Hand-over after the visit to a small robotics firm. They fit navigation software to carriers, which they sell to order to single clinics and offices. Staff there carry samples, linen and post by hand. They want an indoor transport robot chassis from us: a low, self-driving carrier on wheels with a load deck. They expect to take 50 a year.

**Load and travel**
- 50 kg in one 400 x 300 mm crate.
- 1 m/s, loaded, on level vinyl and up 5 degree ramps.
- Quiet enough for a ward at night.
- 36 V supply; two hours' work per charge at 70 W average.

**Size**
- At most 650 mm wide and long over everything that sticks out or swings, and 450 mm high without the crate.
- Turns round on the spot in a 1.2 m corridor.
- At most 30 kg empty; two people lift it into a van.

**What they supply or prescribe**
- A flat laser scanner, 70 mm across and 38 mm high, with three M3 holes on a 33 mm radius. It must see all round, with no more than 20 degrees hidden in total.
- A single-board computer, 85 x 56 mm, a radio receiver for the hand remote, and a locating module that needs a clear view of the ceiling.
- A 42 V, 2 A charger. The carrier must not drive off while plugged in.
- A 12 V, 1 A outlet for whatever rides on the deck.

**Safety and care**
- Emergency stops to ISO 13850, within reach from either end.
- After a stop or a loss of supply it halts within 1 m on the level, fully loaded, from its top speed.
- Surfaces are wiped with disinfectant daily.
- Battery, fuse and every circuit board can be changed on site with hand tools.

Our side is a small machine builder with welding, machining and an assembly bench. Outside suppliers cover castings, plastics, sheet metal, gears, springs, electronics, heat treatment and coating.

## Design

**Where the wheels go**

I take 23 kg for the empty carrier and calculate with 75 kg gross. On a 5 degree ramp gravity pulls with 75 x 9.81 x sin 5° = 64 N. For small wheels on soft vinyl I add 5% rolling resistance, 37 N. That makes 101 N at the floor.

Driving two wheels at different speeds steers the carrier and turns it on the spot. The drive axle could sit in the middle, with casters at both ends. That turns in the smallest circle, but without springs a hump in the floor lifts the driven wheels. So I put the driven wheels at the rear and casters in front. A single front caster would give three contacts that always touch. However, the support triangle is then only 82 mm wide to each side under the middle of a crate at x -60 (254 x 126/391), too little for a badly packed one. Two casters, 376 mm apart, cure that. The price is four rigid contacts, which I level with shims under the casters.

The casters are bought: 100 mm twin wheels, 80 kg each, with a pedal lock for parking. Their 131 mm mounting height and a 1 mm shim put the body's floor at 132 mm.

**Driving without gears**

With 167 mm tyres the ramp asks 101 x 0.0835 / 2 = 4.2 N m of each wheel, at 114 rpm for 1 m/s. A geared motor inside the body would do it with a smaller motor, but gears whine at night and take room from the battery and boards. A direct-drive outrunner in the wheel gives 5 N m continuously, 12 N m at peak and 170 rpm. At 0.8 N m per ampere the ramp draws 5.3 A.

I buy wound stators and magnet rings and build the wheel round them, so that I choose the axle and can change the bearings. It means more bench work than a complete bought wheel. Cup and cover are turned from 6061, with each bearing seat cut in the same chucking as the bore or spigot that centres it. That matters because the air gap is only 0.5 mm. The tyre's middle lies between the two bearings, which are 49 mm apart.

The fixed axle is 42CrMo4, hollow for the wires. With a load set down right over the drive axle, one wheel carries about 310 N. That acts 35 mm from the mount, so 10.9 N m bends a section of about 330 mm³: 33 MPa, or about 100 with a notch factor of 3. Quenched and tempered, the steel yields at 750 MPa, which leaves room for bumps. A flat on the shank takes the motor's reaction. Four M6 screws press an 8 mm steel plate on it, in the groove of a milled aluminium block. The block hangs the axle 48.5 mm below the floor.

**Seeing under the load**

On the deck the crate would blind the scanner, and on the front wall the body would hide half the circle. Between body and deck only the deck's supports are in the way. Four 15 mm posts hide 2 x 15/211 + 2 x 15/398 rad, or 12.5 degrees. The deck's lead rises in line with one post, so it adds nothing. The slot is 67 mm high, and the beam runs 12 mm below the deck's skirt.

The deck is a folded 1.5 mm steel tray with three hat sections under it. The crate sits forward, because the locating module stands on the deck at the rear. In a hard stop of 5 m/s² friction alone would need a coefficient of 0.5, more than smooth paint gives. So a folded 3 mm steel stop, 15 mm high, is welded to the deck round each corner of the crate, with 3 mm of play. Without any friction two of them take 125 N each, which makes 50 MPa at the foot of a 25 mm leg, against 235 MPa yield.

The front pair of posts carries up to 68% of the load. The hat over them sees 335 N x (422/4 - 400/8) mm = 18.6 N m; at about 675 mm³ that is 28 MPa.

Each front post passes about 181 N, with its share of the deck, to a 2 mm rim plate. It stands 12.5 mm from the side wall, so 2.3 N m bends rim and wall. I estimate about 70 MPa there, against at least 140 MPa yield. This is the joint I want to load-test first.

**A box that opens**

The body is 450 mm square. Aluminium sheet would save a few kilograms, but the mass limit doesn't ask for it and thin steel welds more easily. At 50 a year laser cutting and folding need no tools of their own. The wall is one strip with four rolled corners and one butt weld. The floor is 2 mm, with a 3 mm channel across it above the axle blocks and 4 mm pads above the casters. Powder coat is meant for the daily wiping.

A welded top with a hatch would be stiffer, but the outer screws of the power board's tray lie 104 mm beyond the hatch opening. So the top plate lifts off: the four posts clamp it on the rims. A hatch in it still gives quick access to battery and fuse. The small housings, the scanner's stand and the hub caps are printed in PA12, since none justifies a mould.

**Power and stopping**

The battery is 36 V, 4.4 Ah. Its lead passes a 30 A fuse and a main switch to a power board. Both motor drivers share an aluminium plate that passes their heat to the floor.

Permission to drive is a 12 V line through both stop buttons and a relay that the computer holds on. Losing it opens the drive contactor, and relays join the motor phases through resistors. The wheels then brake with no supply at all. The charger's plug interrupts the same permission. One button sits in the rear wall and one in the right wall, 65 mm behind the front.

Motor wires leave through the axle, rise through floor grommets and are tied to the channel. Sockets on one board differ in kind unless their leads are alike.

**Building and servicing**

The body is welded and coated first. Casters, axle blocks and finished wheels go on from below, then the wall controls. Driver plate, power tray and computer tray drop straight in and are screwed from above. Battery and strap follow, the fuse last. With the box open I test wheels, stops and charger lock. Then come top plate, posts, hatch, scanner and deck.

For service, four screws and one plug free the deck. Four more open the hatch, and removing scanner and posts frees the top.

**Check against the brief**

- Crate: met. The stops leave it 306 x 406 mm and hold it in a hard stop. 50 kg: not shown yet. The hats pass at 28 of 140 MPa, but the figure for rim and wall is an estimate without bumps; if they bend in the load test, the rims must be thicker.
- Speed: met; the motors reach 1.49 m/s, above the cap of 1 m/s. Ramp: torque met, 4.2 of 5 N m. With the crate forward the tyres need a grip of about 0.4, and more when it backs up the ramp, so a wet ramp is to be tested.
- Noise: to be tested.
- Two hours: 158 Wh / 70 W = 2.3 h without the brakes it still needs. They may add 9 W on average, and a pair held open can take more, so this is open until they are chosen. Cells worn to 80% give only 1.8 h, so the pack must hold more.
- Width: met, 581 of 650 mm with the casters swung outward. Length: met, 577 of 650 mm with them swung forward. Height: met, 386 of 450 mm over the locating module, which leaves 64 mm for the casters' springs.
- Turning: met, 1.07 of 1.2 m even while a caster swings round.
- Mass: 23 kg estimated, and 26 kg on a heavier count. That leaves 4 kg for brakes and caster springs, so the 30 kg is open until all of it is weighed. Handholds for the two who lift it must still be drawn.
- Computer: met, 85 x 56 mm on a 140 x 84 mm tray; the radio's size is to be confirmed. Scanner: met, 12.5 of 20 degrees hidden. Ceiling view: met straight up; a tall crate stands right beside the module and hides part of the ceiling ahead, so locating is to be tested with one.
- Outlet: met, 1.6 A less 0.3 A for the stop loop leaves 1.3 A for the 1 A, if the brakes are fed elsewhere. Charger lock: open until the buyer agrees to a charger plug that bridges two of its three pins.
- Stops: both ends are served, but the left side has no button. ISO 13850 is still to be assessed. The buttons sit 0.21 m up where it advises at least 0.6 m, so I ask the buyer whether one may stand on a mast, above the 450 mm limit. I estimate 0.7 m from 1.5 m/s as long as the tyres grip. With the crate forward they carry little and may slide, so the 1 m is to be tested that way. The drivers cap the speed at 1 m/s, so that 0.5 m/s² is enough; from the motors' 1.5 m/s it would take 1.1.
- Wiping: open until coat, anodising and printed parts are tested with the buyer's disinfectant. Blackened steel needs some oil, which wiping removes. So the clamp plates and axle ends are nickel plated, outside the seats of bearings and stator, and the screws in axle blocks, motor covers, hub caps, deck and hatch are stainless; those of receiver and scanner must follow.
- Site service: met for battery, fuse and the boards in body and deck. Missed for the two Hall sensor boards, which are soldered and glued inside the motors; there the whole wheel is changed. I ask the buyer whether a spare wheel will do.

Weak spots: there is no suspension, so a floor that twists by 3 mm can lift a tyre. That halves the braking, so each caster must be sprung, softly enough to keep both tyres down, at some cost in height; spring rate and travel are to be worked out. Fully loaded, it won't climb a 12 mm sill from a standstill: with about 480 N on them the casters need some 400 N of push, and the motors give 287 N at most. I ask the buyer whether the routes have such sills. The motors don't hold it still on a slope; someone must press the caster pedals. It would creep down a ramp after a stop, so the driven wheels need spring-applied brakes; their size and current are to be worked out.

The model below has neither the brakes nor the sprung casters, so holding on a ramp after a stop and full braking on a twisted floor are missed. I release it only with both, once the points still open above are settled and the buyer has accepted a spare wheel.

design.py (build123d, millimetres) builds the pieces and their assembly, and ends with product, the parts list, where each made piece names the folder of its shop programs. Its other words: bodies: what moves as one, the first standing still; joins: how the copies of a body hold; joints: a tree, each at 0 in the pose drawn; holds_by: the pair that keeps a setting, or hand, or load; rolls: how it runs on the floor; cables: drawn only; order: each copy with the way it comes from, and how far; show: about six seconds of the product at work; along: threaded on before the wire is fixed; carries: the load of its use; yearly: how many are made in a year; spec: the ratings, loads, sizes and flows of such a product; drives: what moves each axis; tools: tool points with their payload; tolerances: datums, sizes and fits that matter, by piece. Part 1 of 3:

FILE: design.py
"""Indoor transport robot chassis: a welded steel box on two hub wheels and two casters, under a load deck on four posts.

The casters lead, at -x; the left wheel is at -y."""
import math

from build123d import *


SHEET, PLATE, BEND_R = 1.5, 3, 1.5
WELD_GAP = 0.2  # the wall is drawn up round the floor and the rims, and its seam closed last, which takes up what the cuts scatter
RELIEF = 2  # width of a bend relief
CLEAR = {2.5: 2.9, 3: 3.4, 4: 4.5, 6: 6.6, 12: 13}  # clearance holes
PITCH = {2.5: 0.45, 3: 0.5, 4: 0.7, 6: 1, 12: 1.75}
CLINCH = {3: (4.2, 6.3, 1.5), 4: (5.4, 7.9, 2)}  # self-clinching nuts: hole, body, height
STANDOFF_D = 4.2
WELD_NUT = {6: (8, 11, 5), 12: (14.8, 19, 10)}  # DIN 929: pilot, across flats, height
GROMMET = {  # hole, panel, bore, flange, flange thickness
    "small": (8, 1.5, 5, 12, 1.8),
    "floor": (20, 2, 15, 25, 2),  # the motor's plugs pass through it
    "lidar": (30, 1.5, 24, 37, 2.2),
}
CORD_HOLE, CORD_FLATS, CORD_D, CORD_SLOT = 10, 9, 5, 5.5  # strain relief bushing; the lead is laid in from the cover's edge
GX = {  # round panel sockets by thread: pins, their circle, pin, front, flange, its thickness, back, solder cup, bore, nut
    12: (4, 5.4, 1, 9.5, 15, 2, 6.5, 3.5, 9.6, 14),
    16: (3, 7.6, 2, 11.5, 19, 2.5, 7.5, 4.5, 13.2, 18),
}
GX_PLAY, GX_NUT_T, USUAL_PANEL = 0.2, 2, 2
CHARGE_GX, DECK_GX = 16, 12


def corners(x, y, at=(0, 0)):
    """Four places, x and y to either side of a middle."""
    return [(at[0] + i * x, at[1] + k * y) for i in (-1, 1) for k in (-1, 1)]


def polar(r, angle):
    return r * math.cos(math.radians(angle)), r * math.sin(math.radians(angle))


# Body
BODY, BODY_R = 450, 25
BODY_BOTTOM, BODY_TOP = 122, 264
WALL_H = BODY_TOP - SHEET - BODY_BOTTOM
WALL_SEAM_Y = -140  # butt weld in the rear wall
CASTER_H, SHIM_T = 131, 1  # each caster is shimmed, 0 to 2, until all four wheels bear
FLOOR_Z, FLOOR_T = CASTER_H + SHIM_T, 2  # the floor is recessed to the casters' mounting height
FLOOR_TOP = FLOOR_Z + FLOOR_T
HATCH_L, HATCH_W, HATCH_T, HATCH_LAP = 250, 224, 2, 14
HATCH_SCREWS = corners(HATCH_L / 2 - 6.5, 60)
PAYLOAD_LEAD_AT = (48, -84)
PAYLOAD_PLUG_AT = (0, -197)
SPARE_HOLES, SPARE_D = [(-178, -49), (-150, -41), (-211, 54), (-186, 61)], 5
LIDAR_HOLE_AT = (-192, 32)
DECK_SOCKET_AT, DECK_SOCKET_ROOM = (136, 188), 20  # in the rear rim, in line with the lidar and a post; the top plate lifts over it
CHANNEL_X, CHANNEL_W, CHANNEL_H, CHANNEL_L = 148, 92, 25, 442
CASTER_PAD, CASTER_PAD_T, CASTER_PAD_CUT = 80, 4, 35  # fills a front corner
TOP_RIM_T, TOP_RIM_W, TOP_RIM_ARM_W = 2, 12, 28  # one along each end wall, with an arm under each post
TOP_POST_HOLE = 7.5  # the posts clamp the top plate on the rims; it lifts off for work on the electrics
PANEL_Z, STOP_Y, SWITCH_Y, CHARGE_Y = 210, 0, 85, 155  # rear wall
SIDE_STOP_X = -160  # a second stop button in the right wall, in reach from the front
PANEL_HOLE, KEYWAY_W, KEYWAY_H = 22.3, 3.2, 13  # IEC 60947-5-1; the keyway keeps the main switch from turning

# Deck
DECK_TOP, SKIRT, DECK_R = 369, 38, 18
DECK_CORNER_DROP = 3  # the corner pieces reach below the skirt
POST_X, POST_Y, POST_D = 172, 211, 15
POSTS = corners(POST_X, POST_Y)  # one under each deck screw
POST_L = DECK_TOP - 2 * SHEET - BODY_TOP  # up to the stiffeners
POST_THREAD, POST_DRILL, POST_CHAMFER = 15, 19, 0.5
POST_FLATS, POST_FLAT_L, POST_FLAT_DOWN = 13, 12, 28  # spanner flats behind the skirt
HAT_W, HAT_H, HAT_BRIM, HAT_L = 30, 20, 10, 442  # one over each pair of posts and one in the middle
HAT_HOLES = [(0, -POST_Y), (0, POST_Y)]
CRATE_X, CRATE_L, CRATE_W, CRATE_PLAY = -60, 300, 400, 3  # the crate lies across the deck, ahead of the locating module
CRATE_CORNERS = corners(CRATE_L / 2 + CRATE_PLAY, CRATE_W / 2 + CRATE_PLAY, (CRATE_X, 0))
CRATE_STOP_L, CRATE_STOP_H = 25, 15  # short enough to leave the deck screws free

# Hub wheel, along its axle: 0 is the tyre's middle, + is outboard
AXLE_X, TRACK = 205, 508
TYRE_R, TYRE_W = 83.5, 46
AXLE_Z = TYRE_R
TREAD_SIPES, TREAD_DEPTH, TREAD_SLANT = 56, 1.5, 20
RIM_R, RIM_IN, RIM_OUT = 64, -20, 23
TYRE_STRETCH = 2.5  # how much smaller in radius the tyre is moulded than its rim
RIB_H, RIB_HALF = 1.5, 6  # keeps the tyre on the rim
CAP_R, CAP_H, CAP_SCREW_R, CAP_SCREW_SEAT = 62.5, 9, 57.5, 5.5
CAP_SCREW_START, CAP_VEE_START, CAP_VEES = 25, 52, 4
WHEEL_SCREWS = 6
STATOR_R, STATOR_BORE_R, YOKE_R, TEETH = 52, 30, 35, 27
STACK_IN, STACK_OUT, END_TURNS = -13, 11, 4.5
AIR_GAP, MAGNET_T, MAGNET_W, MAGNETS = 0.5, 2, 9, 30
ROTOR_R, ROTOR_IN, ROTOR_OUT = 57, -16, 13
CUP_FLOOR = 17
INNER_BEARING, OUTER_BEARING = (17, 30, 7, 21.2), (15, 28, 7, 19.2)  # 6903 and 6902, sealed, C3: bore, outside, width, inner ring
WAVE_BORE, WAVE_D, WAVE_T, WAVE_H = 15.3, 18.6, 0.25, 1  # on the axle, behind the 6902's inner ring; squeezed from a free height of 1.9, which gives 25 N
# The outer rings turn under the load and are pressed in; the inner rings stand, and slide on the axle.
HOUSING_PRESS, AXLE_PLAY = 0.02, 0.01  # the middles of N7 and g6
COVER_SEAT_R, CUP_SEAT_R = ((bearing[1] - HOUSING_PRESS) / 2 for bearing in (INNER_BEARING, OUTER_BEARING))
INNER_SEAT_R, OUTER_SEAT_R = ((bearing[0] - AXLE_PLAY) / 2 for bearing in (INNER_BEARING, OUTER_BEARING))
OUTER_SEAT_END, NECK_END = CUP_FLOOR + OUTER_BEARING[2], CUP_FLOOR - WAVE_H
CUP_BOSS_R, CUP_BOSS_END, CUP_HOLE_R = 18, 27.2, 11
COVER_R, COVER_T, COVER_SCREW_R = 66.5, 4, 60.5
COVER_INSIDE, COVER_SPIGOT, COVER_SPIGOT_R = -21, 2.5, 54.5
INNER_SHOULDER, INNER_SHOULDER_D = -25, 20
INNER_SEAT_END = INNER_SHOULDER - INNER_BEARING[2]
COVER_BOSS_R, COVER_BOSS_END, COVER_HOLE_R = 20, -33.5, 13.5
COVER_THREAD, COVER_DRILL, CAP_THREAD, CAP_DRILL = 7.5, 9.5, 5.5, 7.5
COUNTERSINK_D = 6.8  # for ISO 10642 M3
SHANK_D, SHANK_FLAT, SHANK_END, SHANK_START = 16, 6.5, -73, -35
COLLAR_D, CARRIER_IN, CARRIER_BORE, CARRIER_PRESS = 22, -3, 20, 0.04
CARRIER_LIP, CARRIER_HOLES, CARRIER_HOLE_D, CARRIER_HOLE_R = 2, 6, 10, 21
CARRIER_OUT = STACK_OUT + CARRIER_LIP
NECK_D = 19
AXLE_BORE, WIRE_SLOT = 8, (-19.5, -4.5)
CLIP_GROOVE_D, CLIP_GROOVE_W = 16.2, 1.1  # DIN 471 17 x 1
BORE_GROOVE_D, BORE_GROOVE_W = 31.4, 1.3  # DIN 472 30 x 1.2
GLUE_GAP, SPIGOT_PLAY, LEAD_IN = 0.05, 0.03, 0.5  # each a side
HALL_T, HALL_IN_R, HALL_OUT_R, HALL_SPAN = 1, 25, 53, 48
HALL_PAD_R = 28
SENSOR_W, SENSOR_T, SENSOR_L, SENSOR_R = 4, 1.5, 3, 51.1  # flat TO-92, in a notch of a tooth, facing the magnets
SENSOR_ANGLES = [k * 240 / (MAGNETS / 2) for k in (1, 0, -1)]  # from the top tooth, 240 electrical degrees apart
LEG_PITCH, LEG_W, LEG_HOLE = 1.27, 0.4, 0.75  # the sensors' legs locate the board

# Axle block, about the axle's centre
BLOCK_W = 34
BLOCK_Y = TRACK / 2 + SHANK_START - BLOCK_W / 2
BLOCK_TOP, BLOCK_BOTTOM, BLOCK_FLANGE = FLOOR_Z - AXLE_Z, -6, 9
BLOCK_OUTLINE = [(-93, BLOCK_TOP), (-93, BLOCK_TOP - BLOCK_FLANGE), (-62, BLOCK_TOP - BLOCK_FLANGE), (-34, BLOCK_BOTTOM), (30, BLOCK_BOTTOM), (30, 12), (3, 36), (3, BLOCK_TOP)]
BLOCK_ROOT_R = 8
BOLT_Y, FLANGE_BOLT_X, LONG_BOLT_X, LONG_BOLT_GRIP, COUNTERBORE_D = 9, -83, -27, 39, 11
BLOCK_BOLTS = [(AXLE_X + x, side * BLOCK_Y + y) for x in (FLANGE_BOLT_X, LONG_BOLT_X) for side in (-1, 1) for y in (-BOLT_Y, BOLT_Y)]
CLAMP_L, CLAMP_T, CLAMP_SCREWS = 42, 8, corners(14, BOLT_Y)  # tightened to 4.5 N m; it leaves the long bolts free
CLAMP_THREAD, CLAMP_DRILL = 17, 20
MOTOR_GROMMET_AT, CHANNEL_HOLE = (135, 150), 28
TIE_Y, TIE_HOLE, TIE_HOLE_UP, TIE_LOOP = 112, 5, 16, 7.4  # the motor's wires are tied to the channel's front flange

# Caster: M12 x 25 stem, 131 high, 4 inch twin wheels; it trails toward its own +x
CASTER_X, CASTER_Y, CASTER_YAWS = -186, 188, (-34, -40)
CASTER_R, CASTER_CORE_R, CASTER_TRAIL = 50.8, 37, 33.5
CASTER_W, CASTER_WHEEL_W, CASTER_SPINE_W, CASTER_SPINE_R = 79, 20, 36, 42
STEM_D, STEM_L, STEM_PIN_END = 12, 25, 94
CASTER_NECK_TOP, SWIVEL_BEARING_Z, CASTER_BEARING_Y = 124, 112, 22
PEDAL_W, PEDAL_TRAVEL, PEDAL_NOSE, PEDAL_TAIL = 34, 13, -43, 102

# Lidar and its stand
LIDAR_X, LIDAR_R, LIDAR_HEAD_R = -165, 35, 29
STAND_H, STAND_POST_D, STAND_BAR_W, STAND_BAR_H = 26, 9, 7, 4
STAND_ANGLES = (180, 30, -30)
STAND_POSTS = [polar(33, angle) for angle in STAND_ANGLES]
LIDAR_Z = BODY_TOP + STAND_H
LIDAR_BASE_H, LIDAR_HEAD_H, LIDAR_LUG = 19, 19, 4
LIDAR_SOCKET_R, LIDAR_SOCKET_ANGLE = 27, 130  # in its underside, toward the cable hole
LIDAR_SLIT_L, LIDAR_SLIT_W = 20, 6.5  # the lidar's plug passes through the grommet's skin

# Front housing (radio receiver) and deck housing (locating antenna)
RECEIVER_Y, RECEIVER_Z = 11, 220
RECEIVER_W, RECEIVER_H, RECEIVER_BASE, RECEIVER_LID = 45, 71, 11, 9
RECEIVER_LID_W, RECEIVER_LID_H = 43, 67
EAR_X, EAR_R, EAR_T = 27.5, 6, 2
LID_SCREW_Y, LID_SCREW_SEAT = 27, 7.5
RADIO_HOLE_X, RADIO_SEAT, RADIO_LEAD_Y, RADIO_BUSH_D, RADIO_BUSH_BORE = 13, 6, -12, 18, 15  # the module is plugged from inside the body
ANTENNA_AT, ANTENNA_YAW = (118, -33), -61
ANTENNA_L, ANTENNA_W, ANTENNA_H = 38, 20, 17
ANTENNA_SCREW_X, ANTENNA_LEAD_Y = 14, -2
PRINT_WALL = 2

BATTERY_X, BATTERY_L, BATTERY_W, BATTERY_H = -60, 90, 140, 60
FOAM_T, FOAM_SQUEEZED = 6, 4
BATTERY_Z = FLOOR_TOP + FOAM_SQUEEZED
STRAP_W, STRAP_FOOT, STRAP_TAB, STRAP_PLAY = 50, 20, 20, 0.5  # round the largest pack; the squeezed foam holds a smaller one
STRAP_H = BATTERY_H + 2 * FOAM_SQUEEZED + SHEET
STRAP_SCREWS = corners(15, 85)
PAD_L, PAD_W = 46, 130
BOARD_T = 1.6
HEAT_PLATE_X, HEAT_PLATE_L, HEAT_PLATE_W = 38, 92, 190
HEAT_PLATE_SCREWS = corners(36, 87)
DRIVER_Y, DRIVER_L, DRIVER_W, DRIVER_STANDOFF = 41, 104, 72, 6
DRIVER_OVERHANG = 16  # the end with the brake relays
DRIVER_HOLES = corners(39.5, 31.5)
DRIVER_Z = FLOOR_TOP + DRIVER_STANDOFF
BRIDGE_X, THERMAL_PAD_L, THERMAL_PAD_W, THERMAL_PAD_T = 18, 20, 46, 3.5  # the board squeezes it by 0.5
TRAY_T, TRAY_STANDOFF = 2, 8
POWER_TRAY_AT, POWER_TRAY_L, POWER_TRAY_W = (-5, 158), 208, 100
POWER_TRAY_SCREWS = corners(80, 44)
POWER_BOARD_X, POWER_BOARD_L, POWER_BOARD_W = -25, 150, 78
POWER_BOARD_HOLES = [(x, y) for x in (-70.5, 0, 70.5) for y in (-34.5, 34.5)]
CONTACTOR_X, CONTACTOR_H, CONTACTOR_POLE = 78, 42, 10
FUSE_H, FUSE_POLE = 18, 18  # on the battery strap, under the hatch
FOOT_Y, FOOT_T, TERMINAL_H = 32, 3, 8
FEET = [(0, -FOOT_Y), (0, FOOT_Y)]
COMPUTER_TRAY_AT, COMPUTER_TRAY_L, COMPUTER_TRAY_W = (-165, -60), 84, 140
COMPUTER_TRAY_SCREWS = corners(35, 62)
COMPUTER_Y = 20
COMPUTER_HOLES = corners(49 / 2, 58 / 2, (0, -10))  # the usual single-board pattern
IMU_Y, IMU_HOLES = -48, [(-10, 0), (10, 0)]
CLIP_BASE, CLIP_BORE, CLIP_WALL, CLIP_AXIS = 16, 8, 1.2, 5.5  # cable clips

# Keyed connectors: length, width, socket height, plug above the socket, pitch, poles
CONNECTOR = {
    "XT90": (21, 10.2, 20, 10, 10.9, 2),
    "XT60": (15.5, 8.2, 16, 8, 7.2, 2),
    "XT30": (10.2, 5.2, 10, 6, 5, 2),
    "MR30": (11.9, 5.4, 10, 7, 3.5, 3),
    **{f"XH{poles}": (2.5 * poles + 2.4, 5.75, 7, 3, 2.5, poles) for poles in (2, 3, 4, 5, 6, 10)},
}
# Sockets on the boards: kind, x, y, angle. Two on one board are of a kind only if their leads are too.
DRIVER_SOCKETS = {"J1": ("XT30", -9, 30, 0), "J2": ("MR30", 38, 0, 90), "J3": ("XH5", -5, -31, 0), "J4": ("XH4", -22.75, -31, 0)}
POWER_SOCKETS = {
    "J1": ("XT60", 62, 20, -90), "J2": ("XT90", 62, -5, 90), "J3": ("XT30", 54, -30, 90), "J4": ("XT30", 40, -30, 90),
    "J5": ("XH4", -16, -33, 0), "J6": ("XH4", -33, -33, 0), "J7": ("XH10", -70, 0, 90), "J8": ("XH2", 44, 33, 0),
    "J9": ("XH5", -16, 33, 0), "J10": ("XH3", -50, -33, 0), "J11": ("XH6", 20, 33, 0), "J12": ("XH5", -35, 33, 0),
}
# The sockets that bought units come with: kind, and place on the unit
OWN_SOCKETS = {
    "Battery-1": ("XT60", Location((35, 50, BATTERY_H), (0, 0, -90))),
    "Inertial module-1": ("XH5", Pos(0, 5, BOARD_T)),
    "Radio module-1": ("XH4", Location((0, RADIO_LEAD_Y, 0), (180, 0, 0))),
    "Lidar base-1": ("XH5", Rot(Z=LIDAR_SOCKET_ANGLE - 90) * Location((0, LIDAR_SOCKET_R, CONNECTOR["XH5"][2]), (180, 0, 0))),
}

UP = (Align.CENTER, Align.CENTER, Align.MIN)
DOWN = (Align.CENTER, Align.CENTER, Align.MAX)
RECEIVER_PLANE = Plane((-BODY / 2, RECEIVER_Y, RECEIVER_Z), x_dir=(0, -1, 0), z_dir=(-1, 0, 0))
ANTENNA_PLACE = Location((*ANTENNA_AT, DECK_TOP), (0, 0, ANTENNA_YAW))
ANTENNA_SCREWS = [(-ANTENNA_SCREW_X, 0), (ANTENNA_SCREW_X, 0)]


def shifted(places, at):
    return [(at[0] + x, at[1] + y) for x, y in places]


def on_deck(x, y):
    """Where a place in the antenna housing lies on the deck."""
    point = (ANTENNA_PLACE * Pos(x, y)).position
    return point.X, point.Y


def holes(places, d):
    """Round holes in the sketch that is open."""
    with Locations(*places):
        Circle(d / 2, mode=Mode.SUBTRACT)


def section(points):
    """A half section of (radius, z) points, to revolve about z."""
    with BuildSketch(Plane.XZ) as half:
        with BuildLine():
            Polyline(*points, close=True)
        make_face()
    return half.sketch


def tapped_hole(d, thread, drilled):
    """The room of a blind tapped hole, from z = 0 downward, with the drill's 140 degree point."""
    core = (d - PITCH[d]) / 2
    with BuildPart() as room:
        revolve(section([(0, 0), (d / 2, 0), (d / 2, -thread), (core, -thread), (core, -drilled), (0, -drilled - core * math.tan(math.radians(20)))]), Axis.Z)
    return room.part


def bent_strip(points, t, r):
    """The section of a bent sheet along its middle line, with inside radius r."""
    with BuildSketch() as strip:
        with BuildLine():
            FilletPolyline(*points, radius=r + t / 2)
        trace(line_width=t)
    return strip.sketch.clean()


# Body weldment

FRONT_WALL_HOLES = [(RECEIVER_Y - EAR_X, RECEIVER_Z, CLINCH[3][0]), (RECEIVER_Y + EAR_X, RECEIVER_Z, CLINCH[3][0]), (RECEIVER_Y, RECEIVER_Z + RADIO_LEAD_Y, RADIO_BUSH_D + 0.5)]
REAR_WALL_HOLES = [(STOP_Y, PANEL_Z, PANEL_HOLE), (SWITCH_Y, PANEL_Z, PANEL_HOLE), (CHARGE_Y, PANEL_Z, CHARGE_GX + GX_PLAY)]


def make_body_wall():
    with BuildPart() as wall:
        with BuildSketch():
            RectangleRounded(BODY, BODY, BODY_R)
            RectangleRounded(BODY - 2 * SHEET, BODY - 2 * SHEET, BODY_R - SHEET, mode=Mode.SUBTRACT)
        extrude(amount=WALL_H)
        for side, cuts in ((-1, FRONT_WALL_HOLES), (1, REAR_WALL_HOLES)):
            with BuildSketch(Plane.YZ):
                for y, z, d in cuts:
                    with Locations((y, z - BODY_BOTTOM)):
                        Circle(d / 2)
                if side > 0:
                    with Locations((SWITCH_Y, PANEL_Z + KEYWAY_H / 2 - BODY_BOTTOM)):
                        Rectangle(KEYWAY_W, KEYWAY_H)
            extrude(amount=side * BODY, mode=Mode.SUBTRACT)
        with BuildSketch(Plane.XZ):
            with Locations((SIDE_STOP_X, PANEL_Z - BODY_BOTTOM)):
                Circle(PANEL_HOLE / 2)
        extrude(amount=-BODY, mode=Mode.SUBTRACT)
    return wall.part


def make_top_plate():
    with BuildPart() as plate:
        with BuildSketch():
            RectangleRounded(BODY, BODY, BODY_R)
            RectangleRounded(HATCH_L - 2 * HATCH_LAP, HATCH_W - 2 * HATCH_LAP, 4, mode=Mode.SUBTRACT)
            holes(HATCH_SCREWS, CLINCH[4][0])
            holes(POSTS, TOP_POST_HOLE)
            holes(shifted(STAND_POSTS, (LIDAR_X, 0)), CLINCH[3][0])
            holes(SPARE_HOLES, SPARE_D)
            holes([LIDAR_HOLE_AT], GROMMET["lidar"][0])
            holes([DECK_SOCKET_AT], DECK_SOCKET_ROOM)
        extrude(amount=SHEET)
    return plate.part


CASTERS = [(CASTER_X, -CASTER_Y), (CASTER_X, CASTER_Y)]
MOTOR_GROMMETS = [(MOTOR_GROMMET_AT[0], side * MOTOR_GROMMET_AT[1]) for side in (-1, 1)]
TRAY_SCREWS = shifted(POWER_TRAY_SCREWS, POWER_TRAY_AT) + shifted(COMPUTER_TRAY_SCREWS, COMPUTER_TRAY_AT)
FLOOR_NUTS = shifted(STRAP_SCREWS, (BATTERY_X, 0)) + shifted(HEAT_PLATE_SCREWS, (HEAT_PLATE_X, 0)) + TRAY_SCREWS
INSIDE, INSIDE_R = BODY - 2 * (SHEET + WELD_GAP), BODY_R - SHEET - WELD_GAP  # the outline of floor and rims


def make_floor_plate():
    with BuildPart() as floor:
        with BuildSketch():
            RectangleRounded(INSIDE, INSIDE, INSIDE_R)
            holes(CASTERS, CLEAR[STEM_D])
            holes(BLOCK_BOLTS, CLEAR[6])
            holes(MOTOR_GROMMETS, GROMMET["floor"][0])
            holes(FLOOR_NUTS, CLINCH[4][0])
        extrude(amount=FLOOR_T)
    return floor.part


def make_cross_channel():
    half = (CHANNEL_W - PLATE) / 2
    with BuildPart() as channel:
        extrude(Plane.XZ * bent_strip([(-half, CHANNEL_H), (-half, PLATE / 2), (half, PLATE / 2), (half, CHANNEL_H)], PLATE, PLATE), CHANNEL_L / 2, both=True)
        with Locations(*shifted(BLOCK_BOLTS, (-CHANNEL_X, 0))):
            Hole(WELD_NUT[6][0] / 2)
        with Locations(*shifted(MOTOR_GROMMETS, (-CHANNEL_X, 0))):
            Hole(CHANNEL_HOLE / 2)
        with BuildSketch(Plane.YZ):
            with Locations((-TIE_Y, TIE_HOLE_UP), (TIE_Y, TIE_HOLE_UP)):
                Circle(TIE_HOLE / 2)
        extrude(amount=-CHANNEL_W, mode=Mode.SUBTRACT)
    return channel.part


def make_caster_pad():
    """About the right caster's stem; the left one is the same plate turned over."""
    with BuildPart() as pad:
        with BuildSketch() as plan:
            with Locations((SHEET - BODY / 2 - CASTER_X, BODY / 2 - SHEET - CASTER_Y)):
                Rectangle(CASTER_PAD, CASTER_PAD, align=(Align.MIN, Align.MAX))
            fillet(plan.vertices().sort_by_distance((-BODY, BODY, 0))[0], BODY_R - SHEET)
            chamfer(plan.vertices().sort_by_distance((BODY, -BODY, 0))[0], CASTER_PAD_CUT)
            holes([(0, 0)], WELD_NUT[STEM_D][0])
        extrude(amount=CASTER_PAD_T)
    return pad.part


def make_top_rim():
    """The rear one; it fits either way up, and the front one is the same plate turned round."""
    x, y = DECK_SOCKET_AT
    arm_end = x - TOP_RIM_ARM_W / 2
    with BuildPart() as rim:
        with BuildSketch():
            RectangleRounded(INSIDE, INSIDE, INSIDE_R)
            RectangleRounded(INSIDE - 2 * TOP_RIM_W, INSIDE - 2 * TOP_RIM_ARM_W, 10, mode=Mode.SUBTRACT)
            with Locations((arm_end, 0)):
                Rectangle(BODY, BODY, align=(Align.MAX, Align.CENTER), mode=Mode.SUBTRACT)
            for side in (-1, 1):  # a lug for the deck socket
                SlotCenterPoint((x, side * (y + TOP_RIM_ARM_W / 4)), (x, side * y), TOP_RIM_ARM_W)
            holes([(x, -y), (x, y)], DECK_GX + GX_PLAY)
            holes([(POST_X, -POST_Y), (POST_X, POST_Y)], 6)  # for self-clinching studs M6
        extrude(amount=TOP_RIM_T)
    return rim.part


def flatted(d, flats):
    with BuildSketch() as outline:
        Circle(d / 2)
        Rectangle(d, flats, mode=Mode.INTERSECT)
    return outline.sketch


def make_hatch_cover():
    with BuildPart() as cover:
        with BuildSketch():
            RectangleRounded(HATCH_L, HATCH_W, 2)
            holes(HATCH_SCREWS, CLEAR[4])
            with Locations(PAYLOAD_LEAD_AT):
                add(flatted(CORD_HOLE, CORD_FLATS), mode=Mode.SUBTRACT)
                Rectangle(CORD_SLOT, HATCH_W, align=(Align.CENTER, Align.MAX), mode=Mode.SUBTRACT)
        extrude(amount=HATCH_T)
    return cover.part


# Deck

DECK_FLANGE_L = BODY - 2 * DECK_R - 2 * RELIEF
DECK_RELIEF_DEPTH = SHEET + BEND_R + RELIEF
DECK_HOLES = [(POSTS, CLEAR[6]), ([on_deck(*at) for at in ANTENNA_SCREWS], CLEAR[3]), ([on_deck(0, ANTENNA_LEAD_Y)], GROMMET["small"][0])]


def deck_top():
    """The flat of the deck, up to where its bends begin."""
    with BuildSketch() as top:
        RectangleRounded(BODY, BODY, DECK_R)
        with PolarLocations(BODY / 2, 4):
            Rectangle(2 * (SHEET + BEND_R), DECK_FLANGE_L, mode=Mode.SUBTRACT)
            with GridLocations(0, DECK_FLANGE_L + RELIEF, 1, 2):  # bend reliefs
                SlotOverall(2 * DECK_RELIEF_DEPTH, RELIEF, mode=Mode.SUBTRACT)
        for places, d in DECK_HOLES:
            holes(places, d)
    return top.sketch


def make_deck_tray():
    """Its top face lies at z = 0."""
    bend = BODY / 2 - SHEET - BEND_R
    middle = (BODY - SHEET) / 2
    with BuildPart() as tray:
        extrude(deck_top(), -SHEET)
        skirt = Plane.XZ * bent_strip([(bend - RELIEF, -SHEET / 2), (middle, -SHEET / 2), (middle, -SKIRT)], SHEET, BEND_R)
        for angle in range(0, 360, 90):
            extrude(Rot(Z=angle) * skirt, DECK_FLANGE_L / 2, both=True)
    return tray.part


DECK_CORNER_H = SKIRT - SHEET + DECK_CORNER_DROP
DECK_CORNER_LEG = RELIEF


def make_deck_corner():
    r = DECK_R - SHEET / 2
    with BuildPart() as corner:
        extrude(bent_strip([(r, -DECK_CORNER_LEG), (r, r), (-DECK_CORNER_LEG, r)], SHEET, DECK_R - SHEET), DECK_CORNER_H, dir=(0, 0, 1))
    return corner.part


def make_deck_stiffener():
    """A hat section; its crown lies at z = 0, against the deck."""
    side, brim = (HAT_W - SHEET) / 2, HAT_W / 2 + HAT_BRIM
    line = [(-brim, SHEET / 2 - HAT_H), (-side, SHEET / 2 - HAT_H), (-side, -SHEET / 2), (side, -SHEET / 2), (side, SHEET / 2 - HAT_H), (brim, SHEET / 2 - HAT_H)]
    with BuildPart() as hat:
        extrude(Plane.XZ * bent_strip(line, SHEET, BEND_R), HAT_L / 2, both=True)
        with Locations(*HAT_HOLES):
            Hole(CLEAR[6] / 2)
    return hat.part


def make_crate_stop():
    """Round one corner of the crate's room, which lies at the origin."""
    middle = PLATE / 2
    with BuildPart() as stop:
        extrude(bent_strip([(middle, middle - CRATE_STOP_L), (middle, middle), (middle - CRATE_STOP_L, middle)], PLATE, PLATE), CRATE_STOP_H, dir=(0, 0, 1))
    return stop.part


def make_post():
    with BuildPart() as post:
        Cylinder(POST_D / 2, POST_L, align=UP)
        chamfer(post.edges().filter_by(GeomType.CIRCLE), POST_CHAMFER)
        with Locations(Pos(Z=POST_L), Rot(X=180)):
            add(tapped_hole(6, POST_THREAD, POST_DRILL), mode=Mode.SUBTRACT)
        with Locations(Pos(Z=POST_L - POST_FLAT_DOWN)):
            with PolarLocations((POST_FLATS + POST_D) / 2, 2, 90):
                Box(POST_D, POST_D, POST_FLAT_L, mode=Mode.SUBTRACT)
    return post.part


# Wheel mounts

def block_side():
    with BuildSketch() as side:
        with BuildLine():
            Polyline(*BLOCK_OUTLINE, close=True)
        make_face()
        fillet([side.vertices().sort_by_distance((*BLOCK_OUTLINE[k], 0))[0] for k in (2, 6)], BLOCK_ROOT_R)
        with Locations((0, -SHANK_D / 2)):
            SlotCenterToCenter(SHANK_D, SHANK_D, rotation=90, mode=Mode.SUBTRACT)
        chamfer(side.vertices().sort_by_distance((0, -SHANK_D, 0))[:2], LEAD_IN)
    return side.sketch


def make_axle_block():
    """The axle lies along y through the origin."""
    with BuildPart() as block:
        extrude(Plane.XZ * block_side(), BLOCK_W / 2, both=True)
        with Locations(*[(x, y) for x in (FLANGE_BOLT_X, LONG_BOLT_X) for y in (-BOLT_Y, BOLT_Y)]):
            Hole(CLEAR[6] / 2)
        with Locations(*[(LONG_BOLT_X, y, BLOCK_TOP - LONG_BOLT_GRIP) for y in (-BOLT_Y, BOLT_Y)]):
            Cylinder(COUNTERBORE_D / 2, LONG_BOLT_GRIP, align=DOWN, mode=Mode.SUBTRACT)
        with Locations(*[Location((x, y, BLOCK_BOTTOM), (180, 0, 0)) for x, y in CLAMP_SCREWS]):
            add(tapped_hole(6, CLAMP_THREAD, CLAMP_DRILL), mode=Mode.SUBTRACT)
    return block.part


def make_clamp_plate():
    with BuildPart() as plate:
        with BuildSketch():
            RectangleRounded(CLAMP_L, BLOCK_W, 3)
            holes(CLAMP_SCREWS, CLEAR[6])
        extrude(amount=CLAMP_T)
    return plate.part


# Hub wheel: z runs outboard along the axle, y is up

def make_tyre():
    half, crown, bore = TYRE_W / 2, TYRE_W / 2 - 5, RIM_R - TYRE_STRETCH
    with BuildPart() as tyre:
        with BuildSketch(Plane.XZ):
            with BuildLine():
                Polyline((RIM_R + 6, -half), (COVER_R + 0.5, RIM_IN), (bore, RIM_IN), (bore, -RIB_HALF), (bore + RIB_H, RIB_H - RIB_HALF),
                         (bore + RIB_H, RIB_HALF - RIB_H), (bore, RIB_HALF), (bore, half - 2), (RIM_R, half - 2), (RIM_R + 6, half))
                for side in (-1, 1):
                    ThreePointArc((RIM_R + 6, side * half), (TYRE_R - 7.5, side * (half - 1)), (TYRE_R - 3, side * crown))
                ThreePointArc((TYRE_R - 3, -crown), (TYRE_R, 0), (TYRE_R - 3, crown))
            make_face()
            with Locations(*[(TYRE_R, z) for z in (-12, -4, 4, 12)]):  # grooves round the tread
                Rectangle(2 * TREAD_DEPTH + 2, 1.4, mode=Mode.SUBTRACT)
        revolve(axis=Axis.Z)
        with BuildPart(mode=Mode.PRIVATE) as sipe:
            with Locations(Location((-1, 0, 13), (TREAD_SLANT, -14, 0)), Location((-1, 0, -13), (-TREAD_SLANT, 14, 0))):
                Box(2 * TREAD_DEPTH + 1, 1.4, 19)
        with PolarLocations(TYRE_R, TREAD_SIPES):
            add(sipe.part, mode=Mode.SUBTRACT)
    return tyre.part


def make_hub_cap():
    """Its back lies at z = 0, on the rotor cup."""
    room = CUP_BOSS_END - RIM_OUT + 0.8
    with BuildPart() as cap:
        Cone(CAP_R, CAP_R - 0.5, CAP_H, align=UP)
        fillet(cap.edges().group_by(Axis.Z)[-1], 1.2)
        with BuildSketch():  # hollow behind, with a pilot round the cup's boss
            Circle(CAP_SCREW_R - 4.5)
            Circle(CUP_BOSS_R + 0.3 + PRINT_WALL, mode=Mode.SUBTRACT)
            Circle(CUP_BOSS_R + 0.3)
        extrude(amount=room, mode=Mode.SUBTRACT)
        with BuildSketch(Plane.XY.offset(CAP_H)) as vees:
            with PolarLocations(8, CAP_VEES, CAP_VEE_START):
                Polygon((0, 0), polar(60, -24), polar(60, 24), align=None)
            Circle(CAP_SCREW_R - 4.5, mode=Mode.INTERSECT)
            fillet(vees.vertices(), 3)
        extrude(amount=-1.8, mode=Mode.SUBTRACT)
        with Locations(Pos(Z=CAP_H)):
            Cylinder(7, 0.8, align=DOWN, mode=Mode.SUBTRACT)
            with PolarLocations(CAP_SCREW_R, WHEEL_SCREWS, CAP_SCREW_START):
                CounterBoreHole(CLEAR[3] / 2, 3.1, CAP_H - CAP_SCREW_SEAT)
    return cap.part


# Caster, bought as a unit: the stem's axis is z, the floor z = 0

CASTER_AXLE = (CASTER_TRAIL, CASTER_R)
CASTER_AXLE_D, CASTER_AXLE_L = 10, 64
SWIVEL_BEARING, CASTER_BEARING = (12, 28, 8), (10, 26, 8)
NECK_FROM, NECK_TO = 61, 154  # degrees about the axle, between which the housing rises to the head
PEDAL_WEB = 8


def about_axle(r, angle):
    return shifted([polar(r, angle)], CASTER_AXLE)[0]


def make_caster_stem():
    with BuildPart() as stem:
        with Locations(Pos(Z=STEM_PIN_END)):
            Cylinder(STEM_D / 2, CASTER_H + STEM_L - STEM_PIN_END, align=UP)
        chamfer(stem.edges().filter_by(GeomType.CIRCLE), 1)
        with BuildSketch(Plane.XY.offset(CASTER_H)):
            RegularPolygon(11, 6, major_radius=False)
        extrude(amount=CASTER_NECK_TOP + 1 - CASTER_H)
        with Locations(Pos(Z=SWIVEL_BEARING_Z + SWIVEL_BEARING[2])):
            Cylinder(8, CASTER_H - SWIVEL_BEARING_Z - SWIVEL_BEARING[2], align=UP)
    return stem.part


def hood_outline(z, nose, tail, half):
    """A level section of the caster's hood: round at the nose, square at the tail."""
    with BuildSketch(Plane.XY.offset(z)) as outline:
        with BuildLine():
            ThreePointArc((0, nose), (-nose, 0), (0, -nose))
            Polyline((0, -nose), (tail, -half), (tail, half), (0, nose))
        make_face()
    return outline.sketch


def make_caster_housing():
    with BuildPart() as housing:
        loft([hood_outline(*row) for row in ((96, 29, 46, 28), (105, 32, 47, 30), (112, 32, 46, 27), (116, 27, 44, 17))], ruled=True)
        with Locations(Pos(Z=SWIVEL_BEARING_Z)):
            Cylinder(20, CASTER_NECK_TOP - SWIVEL_BEARING_Z, align=UP)
        with BuildSketch(Plane.XZ):
            with Locations(CASTER_AXLE):
                Circle(CASTER_SPINE_R)
            Polygon(CASTER_AXLE, about_axle(52, NECK_FROM), (55, 103), (46, 115), (0, 115), (-24, 97), (-10, 86), about_axle(54, NECK_TO), align=None)
        extrude(amount=CASTER_SPINE_W / 2, both=True)
        with BuildSketch(Plane.XZ):  # slot for the pedal lever
            Polygon(CASTER_AXLE, about_axle(60, NECK_TO), about_axle(70, 200), about_axle(70, 270), about_axle(70, -20), about_axle(60, NECK_FROM), align=None)
            with Locations(CASTER_AXLE):
                Circle(13)
        extrude(amount=PEDAL_WEB / 2 + 0.3, both=True, mode=Mode.SUBTRACT)
        with Locations(*[Location((CASTER_TRAIL, side * CASTER_SPINE_W / 2, CASTER_R), (-90 * side, 0, 0)) for side in (-1, 1)]):
            Cylinder(CASTER_R + 2, CASTER_W / 2, align=UP, mode=Mode.SUBTRACT)  # room for the wheels
            Cylinder(CASTER_AXLE_D / 2, CASTER_W, mode=Mode.SUBTRACT)
        with BuildSketch(Plane.XZ):  # a flute along each flank
            with Locations((28, 109.5)):
                SlotOverall(26, 3, rotation=3)
        flutes = extrude(amount=40, both=True, mode=Mode.PRIVATE)
        add(flutes - Box(100, 54, 300, mode=Mode.PRIVATE), mode=Mode.SUBTRACT)
        add(make_caster_tab(), mode=Mode.SUBTRACT)
        with Locations(Pos(Z=STEM_PIN_END - 0.5)):
            Cylinder(STEM_D / 2 + 0.2, STEM_L, align=UP, mode=Mode.SUBTRACT)
        with Locations(Pos(Z=SWIVEL_BEARING_Z)):
            Cylinder(SWIVEL_BEARING[1] / 2, STEM_L, align=UP, mode=Mode.SUBTRACT)
    return housing.part


def make_caster_tab():
    with BuildPart() as tab:
        with BuildSketch(Plane.XZ):
            Polygon((40, 106), (52, 106), (52, 110), (47, 117), (40, 117), align=None)
        extrude(amount=9, both=True)
    return tab.part


def make_caster_pedal():
    """A see-saw on the wheel axle: the leading pedal, which a foot reaches after a run, locks; lifted, or by the other pedal, it releases."""
    r, front, rear = CASTER_SPINE_R + 1, NECK_TO, NECK_FROM - PEDAL_TRAVEL
    with BuildPart() as pedal:
        with BuildSketch(Plane.XZ) as shoes:
            with BuildLine():
                Polyline(about_axle(r, front), about_axle(54, front), (PEDAL_NOSE, 75), (PEDAL_NOSE, 68), (-18, 69), (-13, 42), about_axle(r, 192))
                RadiusArc(about_axle(r, 192), about_axle(r, front), r)
            make_face()
            with BuildLine():
                Polyline(about_axle(r, rear), about_axle(50, rear), (77, 89), (PEDAL_TAIL - 1, 93), (PEDAL_TAIL, 86), (83, 82), (81, 66), about_axle(r, 18))
                RadiusArc(about_axle(r, rear), about_axle(r, 18), r)
            make_face()
            fillet([v for v in shoes.vertices() if not -30 < v.X < 90], 2.5)
        extrude(amount=PEDAL_W / 2, both=True)
        with BuildSketch():  # the treads' round corners
            with Locations((PEDAL_NOSE - 0.5, 0)):
                RectangleRounded(PEDAL_TAIL - PEDAL_NOSE + 1, PEDAL_W + 1, 8, align=(Align.MIN, Align.CENTER))
        extrude(amount=CASTER_H, mode=Mode.INTERSECT)
        with BuildSketch(Plane.XZ):
            Polygon(CASTER_AXLE, about_axle(r + 2, 20), about_axle(r + 3, 33), about_axle(r + 2, 46), align=None)
            Polygon(CASTER_AXLE, about_axle(r + 2, 158), about_axle(r + 3, 172), about_axle(r + 2, 186), align=None)
            with Locations(CASTER_AXLE):
                Circle(12)
            holes([CASTER_AXLE], CASTER_AXLE_D + 0.2)
        extrude(amount=PEDAL_WEB / 2, both=True)
    return pedal.part


def make_caster_axle():
    with BuildPart() as axle:
        Cylinder(CASTER_AXLE_D / 2, CASTER_AXLE_L)
    return axle.part


def make_caster_wheel():
    """The white core with its closed face; z runs outward from its inner side."""
    seat = CASTER_BEARING_Y - (CASTER_W / 2 - CASTER_WHEEL_W)
    with BuildPart() as core:
        Cylinder(CASTER_CORE_R, CASTER_WHEEL_W, align=UP)
        fillet(core.edges().group_by(Axis.Z)[-1], 1.5)
        with BuildSketch():
            Circle(CASTER_CORE_R - 4)
            Circle(CASTER_BEARING[1] / 2 + 4, mode=Mode.SUBTRACT)
        extrude(amount=CASTER_WHEEL_W - 4, mode=Mode.SUBTRACT)
        Cylinder(CASTER_BEARING[1] / 2, seat + CASTER_BEARING[2], align=UP, mode=Mode.SUBTRACT)
        Cylinder(CASTER_AXLE_D, CASTER_WHEEL_W - 5, align=UP, mode=Mode.SUBTRACT)
    return core.part


def make_caster_tread():
    with BuildPart() as tread:
        with BuildSketch(Plane.XZ) as ring:
            with Locations((CASTER_CORE_R, 0)):
                Rectangle(CASTER_R - CASTER_CORE_R, CASTER_WHEEL_W - 0.5, align=Align.MIN)
            fillet(ring.vertices().group_by(Axis.X)[-1], 7)
        revolve(axis=Axis.Z)
    return tread.part


def make_caster_bearing(bore, outside, width):
    with BuildPart() as bearing:
        Cylinder(outside / 2, width, align=UP)
        Hole(bore / 2 + 0.02)
    return bearing.part


# Lidar

def make_lidar_stand():
    with BuildPart() as stand:
        with BuildSketch():
            for a, b in zip(STAND_POSTS, STAND_POSTS[1:] + STAND_POSTS[:1]):
                SlotCenterPoint(((a[0] + b[0]) / 2, (a[1] + b[1]) / 2), b, STAND_BAR_W)
        extrude(amount=STAND_BAR_H)
        with Locations(*STAND_POSTS):
            Cylinder(STAND_POST_D / 2, STAND_H, align=UP)
            Hole((CLEAR[3] + 0.2) / 2)
    return stand.part


def make_lidar_base():
    with BuildPart() as base:
        Cylinder(LIDAR_R, LIDAR_BASE_H, align=UP)
        fillet(base.edges().filter_by(GeomType.CIRCLE), 2)
        with Locations(*STAND_POSTS):
            with Locations(Pos(Z=LIDAR_LUG)):
                Cylinder(3.8, LIDAR_BASE_H, align=UP, mode=Mode.SUBTRACT)
            Cylinder(STAND_POST_D / 2, LIDAR_LUG, align=UP)
            Hole(CLEAR[3] / 2)
        with Locations(Pos(Z=LIDAR_BASE_H)):
            Cylinder(10.05, 10, align=DOWN, mode=Mode.SUBTRACT)
        kind, place = OWN_SOCKETS["Lidar base-1"]
        add(place * socket_room(kind), mode=Mode.SUBTRACT)
    return base.part


def make_lidar_head():
    """z = 0 is the top of the base."""
    with BuildPart() as head:
        with Locations(Pos(Z=0.5)):
            Cylinder(LIDAR_HEAD_R, LIDAR_HEAD_H - 0.5, align=UP)
        fillet(head.edges().group_by(Axis.Z)[-1], 3)
        with Locations(Pos(Z=-10)):
            Cylinder(10, 11, align=UP)
        with BuildSketch(Plane.YZ.offset(6 - LIDAR_HEAD_R)):  # laser and receiver lens
            with Locations((-11, 10)):
                Circle(3.5)
            with Locations((10, 10)):
                Circle(5)
        extrude(amount=-8, mode=Mode.SUBTRACT)
    return head.part


# Front housing: z points away from the wall, y is up

LID_SCREWS = [(0, -LID_SCREW_Y), (0, LID_SCREW_Y)]
EARS = [(-EAR_X, 0), (EAR_X, 0)]
RADIO_HOLES = [(-RADIO_HOLE_X, 0), (RADIO_HOLE_X, 0)]
RECEIVER_ROOM = (RECEIVER_LID_W - 2 * PRINT_WALL, RECEIVER_LID_H - 2 * PRINT_WALL)


def make_receiver_base():
    with BuildPart() as base:
        with BuildSketch():
            RectangleRounded(RECEIVER_W, RECEIVER_H, 2)
        extrude(amount=RECEIVER_BASE)
        with BuildSketch():
            SlotCenterToCenter(2 * EAR_X, 2 * EAR_R)
            Polygon(*[(side * x, k * y) for side, k, x, y in ((1, -1, RECEIVER_W / 2, 11), (1, -1, EAR_X + 3, 5), (1, 1, EAR_X + 3, 5), (1, 1, RECEIVER_W / 2, 11),
                                                             (-1, 1, RECEIVER_W / 2, 11), (-1, 1, EAR_X + 3, 5), (-1, -1, EAR_X + 3, 5), (-1, -1, RECEIVER_W / 2, 11))], align=None)
            holes(EARS, CLEAR[3] + 0.2)
        extrude(amount=EAR_T)
        with BuildSketch(Plane.XY.offset(PRINT_WALL)):
            RectangleRounded(*RECEIVER_ROOM, 1)
        extrude(amount=RECEIVER_BASE, mode=Mode.SUBTRACT)
        with Locations(*LID_SCREWS):
            Cylinder(5, RECEIVER_BASE, align=UP)
            Cylinder(3.2, LID_SCREW_SEAT, align=UP, mode=Mode.SUBTRACT)
            Hole(CLEAR[3] / 2)
        with Locations(*RADIO_HOLES):
            Cylinder(2.8, RADIO_SEAT, align=UP)
            Hole(0.85)
        with Locations((0, RADIO_LEAD_Y)):  # a bush round the module's socket, in the wall
            Cylinder(RADIO_BUSH_D / 2, 2, align=DOWN)
            Hole(RADIO_BUSH_BORE / 2)
    return base.part


def make_receiver_lid():
    """Its rim lies at z = 0, on the base."""
    with BuildPart() as lid:
        with BuildSketch():
            RectangleRounded(RECEIVER_LID_W, RECEIVER_LID_H, 2)
        extrude(amount=RECEIVER_LID)
        fillet(lid.edges().group_by(Axis.Z)[-1], 1)
        with BuildSketch():
            RectangleRounded(*RECEIVER_ROOM, 1)
        extrude(amount=RECEIVER_LID - PRINT_WALL, mode=Mode.SUBTRACT)
        with Locations(*LID_SCREWS):
            Cylinder(5, RECEIVER_LID - 1, align=UP)
            Cylinder(1.15, RECEIVER_LID - PRINT_WALL, align=UP, mode=Mode.SUBTRACT)
    return lid.part


# Deck housing

LOCATOR_L, LOCATOR_T, LOCATOR_Y = 25, 1, 6  # the module stands in two grooves


def make_antenna_housing():
    inside = ANTENNA_H - PRINT_WALL
    with BuildPart() as housing:
        with BuildSketch():
            RectangleRounded(ANTENNA_L, ANTENNA_W, 1.5)
        extrude(amount=ANTENNA_H)
        fillet(housing.edges().group_by(Axis.Z)[-1], 0.8)
        with Locations(Location((-ANTENNA_L / 2, -ANTENNA_W / 4, ANTENNA_H / 2), (0, -90, 0))):
            Cone(3, 2, 2.5, align=UP)  # nub over the aerial's tip
        Box(2 * ANTENNA_SCREW_X - 7, ANTENNA_W - 2 * PRINT_WALL, inside, align=UP, mode=Mode.SUBTRACT)
        with Locations((0, LOCATOR_Y)):
            Box(LOCATOR_L + 0.5, LOCATOR_T + 0.4, inside, align=UP, mode=Mode.SUBTRACT)
        with Locations(*ANTENNA_SCREWS):
            Cylinder(1.15, 10, align=UP, mode=Mode.SUBTRACT)
    return housing.part


def make_payload_plug():
    """A latching four-way plug; its lead enters at +y."""
    with BuildPart() as plug:
        Box(15, 18, 12, align=UP)
        fillet(plug.edges(), 1.5)
        with Locations((0, -4, 12)):
            Box(5, 12, 2.5, align=UP)
        with BuildSketch(Plane.XZ.offset(9)):
            with Locations((0, 6)):
                with GridLocations(4.2, 4.2, 2, 2):
                    Rectangle(3.2, 3.2)
        extrude(amount=-7, mode=Mode.SUBTRACT)
    return plug.part


def make_grommet(size):
    """The panel lies between z = 0 and its thickness below."""
    hole, panel, bore, flange, lip = GROMMET[size]
    with BuildPart() as grommet:
        with Locations(Pos(Z=lip / 2), Pos(Z=-panel - lip / 2)):
            Cylinder(flange / 2, lip)
        fillet(grommet.edges(), 0.4 * lip)
        Cylinder(hole / 2, panel, align=DOWN)
        Hole(bore / 2)
        fillet([rim for rim in grommet.edges().filter_by(GeomType.CIRCLE) if abs(rim.radius - bore / 2) < 0.01], 0.2 * lip)
        if size == "lidar":  # closed by a skin that is slit for the lead
            with BuildSketch():
                Circle(bore / 2)
                SlotOverall(LIDAR_SLIT_L, LIDAR_SLIT_W, rotation=LIDAR_SOCKET_ANGLE, mode=Mode.SUBTRACT)
            extrude(amount=0.8)
    return grommet.part


def make_strain_relief():
    """Closed on the cord; its head seats on the hatch at z = 0, and its cone snaps behind."""
    head, rise, tail, neck = 13, 5.6, 8.4, HATCH_T + 0.1
    with BuildPart() as bushing:
        revolve(section([(0, 0), (CORD_HOLE / 2 - 0.1, 0), (CORD_HOLE / 2 - 0.1, -neck), (CORD_HOLE / 2 + 0.5, -neck), (CORD_HOLE / 2 - 0.9, -tail), (0, -tail)]), Axis.Z)
        Box(head, CORD_FLATS - 0.2, 2 * tail, mode=Mode.INTERSECT)
        extrude(flatted(head, CORD_FLATS + 2.4), rise)
        fillet(bushing.edges().group_by(Axis.Z)[-1], 0.8)
        Hole(CORD_D / 2)
        Box(head, 0.3, tail, align=DOWN, mode=Mode.SUBTRACT)  # the split between its halves
    return bushing.part


# Hub motor

CUP_OUTSIDE = [(RIM_R, RIM_IN), (RIM_R, -RIB_HALF), (RIM_R + RIB_H, RIB_H - RIB_HALF), (RIM_R + RIB_H, RIB_HALF - RIB_H), (RIM_R, RIB_HALF),
               (RIM_R, RIM_OUT - 1), (RIM_R - 1, RIM_OUT), (CUP_BOSS_R, RIM_OUT), (CUP_BOSS_R, CUP_BOSS_END - LEAD_IN), (CUP_BOSS_R - LEAD_IN, CUP_BOSS_END)]
CUP_INSIDE = [(ROTOR_R + LEAD_IN, RIM_IN), (ROTOR_R, RIM_IN + LEAD_IN), (ROTOR_R, ROTOR_OUT), (ROTOR_R - 3, ROTOR_OUT), (ROTOR_R - 6, CUP_FLOOR),
              (CUP_SEAT_R + LEAD_IN, CUP_FLOOR), (CUP_SEAT_R, CUP_FLOOR + LEAD_IN), (CUP_SEAT_R, OUTER_SEAT_END), (CUP_HOLE_R, OUTER_SEAT_END), (CUP_HOLE_R, CUP_BOSS_END)]
COVER_SCREWS = [polar(COVER_SCREW_R, 360 / WHEEL_SCREWS * k) for k in range(WHEEL_SCREWS)]
CAP_SCREWS = [polar(CAP_SCREW_R, CAP_SCREW_START + 360 / WHEEL_SCREWS * k) for k in range(WHEEL_SCREWS)]


def make_rotor_cup():
    with BuildPart() as cup:
        revolve(section(CUP_OUTSIDE + CUP_INSIDE[::-1]), Axis.Z)
        with Locations(*[Location((*at, RIM_IN), (180, 0, 0)) for at in COVER_SCREWS]):
            add(tapped_hole(3, COVER_THREAD, COVER_DRILL), mode=Mode.SUBTRACT)
        with Locations(*[(*at, RIM_OUT) for at in CAP_SCREWS]):
            add(tapped_hole(3, CAP_THREAD, CAP_DRILL), mode=Mode.SUBTRACT)
    return cup.part


COVER_BACK, SPIGOT_END, SPIGOT_R = RIM_IN - COVER_T, RIM_IN + COVER_SPIGOT, ROTOR_R - SPIGOT_PLAY
COVER_OUTSIDE = [(COVER_BOSS_R - 1, COVER_BOSS_END), (COVER_BOSS_R, COVER_BOSS_END + 1), (COVER_BOSS_R, COVER_BACK - 3), (COVER_BOSS_R + 6, COVER_BACK), (COVER_R - LEAD_IN, COVER_BACK), (COVER_R, COVER_BACK + LEAD_IN)]
COVER_SPIGOT_SIDE = [(SPIGOT_R - LEAD_IN, SPIGOT_END), (SPIGOT_R, SPIGOT_END - LEAD_IN), (SPIGOT_R, RIM_IN), (COVER_R, RIM_IN)]
COVER_BORE = [(COVER_SPIGOT_R, SPIGOT_END), (COVER_SPIGOT_R, COVER_INSIDE), (COVER_SEAT_R + LEAD_IN, COVER_INSIDE), (COVER_SEAT_R, COVER_INSIDE - LEAD_IN),
              (COVER_SEAT_R, INNER_SEAT_END), (COVER_HOLE_R, INNER_SEAT_END), (COVER_HOLE_R, COVER_BOSS_END)]

def make_motor_cover():
    with BuildPart() as cover:
        revolve(section(COVER_OUTSIDE + COVER_SPIGOT_SIDE[::-1] + COVER_BORE), Axis.Z)
        with Locations(*[Location((*at, COVER_BACK), (180, 0, 0)) for at in COVER_SCREWS]):
            CounterSinkHole(CLEAR[3] / 2, COUNTERSINK_D / 2, counter_sink_angle=90)
        with Locations(Pos(Z=INNER_SHOULDER)):  # circlip groove
            Cylinder(BORE_GROOVE_D / 2, BORE_GROOVE_W, align=UP, mode=Mode.SUBTRACT)
    return cover.part


AXLE_TIP = OUTER_SEAT_END + LEAD_IN
SEAT_R = (CARRIER_BORE + CARRIER_PRESS) / 2
SHANK_R = SHANK_D / 2 - SPIGOT_PLAY
AXLE_INBOARD = [(SHANK_R - LEAD_IN, SHANK_END), (SHANK_R, SHANK_END + LEAD_IN), (SHANK_R, SHANK_START), (INNER_SEAT_R, SHANK_START + LEAD_IN),
                (INNER_SEAT_R, INNER_SHOULDER), (INNER_SHOULDER_D / 2, INNER_SHOULDER), (INNER_SHOULDER_D / 2, COVER_INSIDE), (COLLAR_D / 2, COVER_INSIDE)]
AXLE_OUTBOARD = [(OUTER_SEAT_R - LEAD_IN, AXLE_TIP), (OUTER_SEAT_R, AXLE_TIP - LEAD_IN), (OUTER_SEAT_R, NECK_END), (NECK_D / 2, NECK_END),
                 (NECK_D / 2, CARRIER_OUT + 1), (SEAT_R, CARRIER_OUT), (SEAT_R, CARRIER_IN), (COLLAR_D / 2, CARRIER_IN)]
AXLE_BORE_END = WIRE_SLOT[1] - AXLE_BORE / 2


def make_axle():
    point = AXLE_BORE / 2 * math.tan(math.radians(20))
    with BuildPart() as axle:
        revolve(section(AXLE_INBOARD + AXLE_OUTBOARD[::-1] + [(0, AXLE_TIP), (0, AXLE_BORE_END + point), (AXLE_BORE / 2, AXLE_BORE_END), (AXLE_BORE / 2, SHANK_END)]), Axis.Z)
        with BuildSketch(Plane.XY.offset(INNER_SEAT_END)):  # circlip groove
            Circle(COLLAR_D / 2)
            Circle(CLIP_GROOVE_D / 2, mode=Mode.SUBTRACT)
        extrude(amount=-CLIP_GROOVE_W, mode=Mode.SUBTRACT)
        with Locations((0, -SHANK_FLAT, SHANK_START)):  # the flat that takes the motor's torque
            Box(COLLAR_D, COLLAR_D, SHANK_START - SHANK_END, align=(Align.CENTER, Align.MAX, Align.MAX), mode=Mode.SUBTRACT)
        with BuildSketch(Plane.XZ):  # the wires' way out of the bore
            with Locations((0, sum(WIRE_SLOT) / 2)):
                SlotOverall(WIRE_SLOT[1] - WIRE_SLOT[0], AXLE_BORE, rotation=90)
        extrude(amount=-COLLAR_D, mode=Mode.SUBTRACT)
    return axle.part


CARRIER_R, CARRIER_LIP_R = STATOR_BORE_R - GLUE_GAP, STATOR_BORE_R + 2.5
CARRIER_OUTSIDE = [(CARRIER_R - LEAD_IN, CARRIER_IN), (CARRIER_R, CARRIER_IN + LEAD_IN), (CARRIER_R, STACK_OUT), (CARRIER_LIP_R, STACK_OUT), (CARRIER_LIP_R, CARRIER_OUT)]
CARRIER_INSIDE = [(CARRIER_BORE / 2 + LEAD_IN, CARRIER_IN), (CARRIER_BORE / 2, CARRIER_IN + LEAD_IN), (CARRIER_BORE / 2, CARRIER_OUT)]


def make_stator_carrier():
    with BuildPart() as carrier:
        revolve(section(CARRIER_OUTSIDE + CARRIER_INSIDE[::-1]), Axis.Z)
        with PolarLocations(CARRIER_HOLE_R, CARRIER_HOLES):
            Hole(CARRIER_HOLE_D / 2)
    return carrier.part


TOOTH_W, TOOTH_SHOE, TOP_TOOTH = 5, 2, 90
SENSORS = [Rot(Z=angle) * Pos(0, SENSOR_R, STACK_IN) for angle in SENSOR_ANGLES]


def make_stator_core():
    with BuildPart() as core:
        with BuildSketch(Plane.XY.offset(STACK_IN)):
            Circle(STATOR_R)
            Circle(STATOR_R - TOOTH_SHOE, mode=Mode.SUBTRACT)
            with PolarLocations(STATOR_R - 1, TEETH, TOP_TOOTH + 180 / TEETH):
                Rectangle(3 * TOOTH_SHOE, 2, mode=Mode.SUBTRACT)
            with PolarLocations((YOKE_R + STATOR_R) / 2 - 1, TEETH, TOP_TOOTH):
                Rectangle(STATOR_R - YOKE_R, TOOTH_W)
            Circle(YOKE_R)
            Circle(STATOR_BORE_R, mode=Mode.SUBTRACT)
        extrude(amount=STACK_OUT - STACK_IN)
        with Locations(*[sensor * Pos(Y=-SENSOR_T / 2 - GLUE_GAP) for sensor in SENSORS]):  # notches for the Hall sensors
            Box(SENSOR_W + 2 * GLUE_GAP, TOOTH_SHOE, SENSOR_L, align=(Align.CENTER, Align.MIN, Align.MIN), mode=Mode.SUBTRACT)
    return core.part


def make_hall_sensor():
    """Its legs point to -z, past the end turns and through the board."""
    with BuildPart() as sensor:
        Box(SENSOR_W, SENSOR_T, SENSOR_L, align=UP)
        chamfer(sensor.edges().filter_by(Axis.Z).group_by(Axis.Y)[-1], SENSOR_T / 2)
        with GridLocations(LEG_PITCH, 0, 3, 1):
            Box(LEG_W, LEG_W, END_TURNS + HALL_T + 0.7, align=DOWN)
    return sensor.part
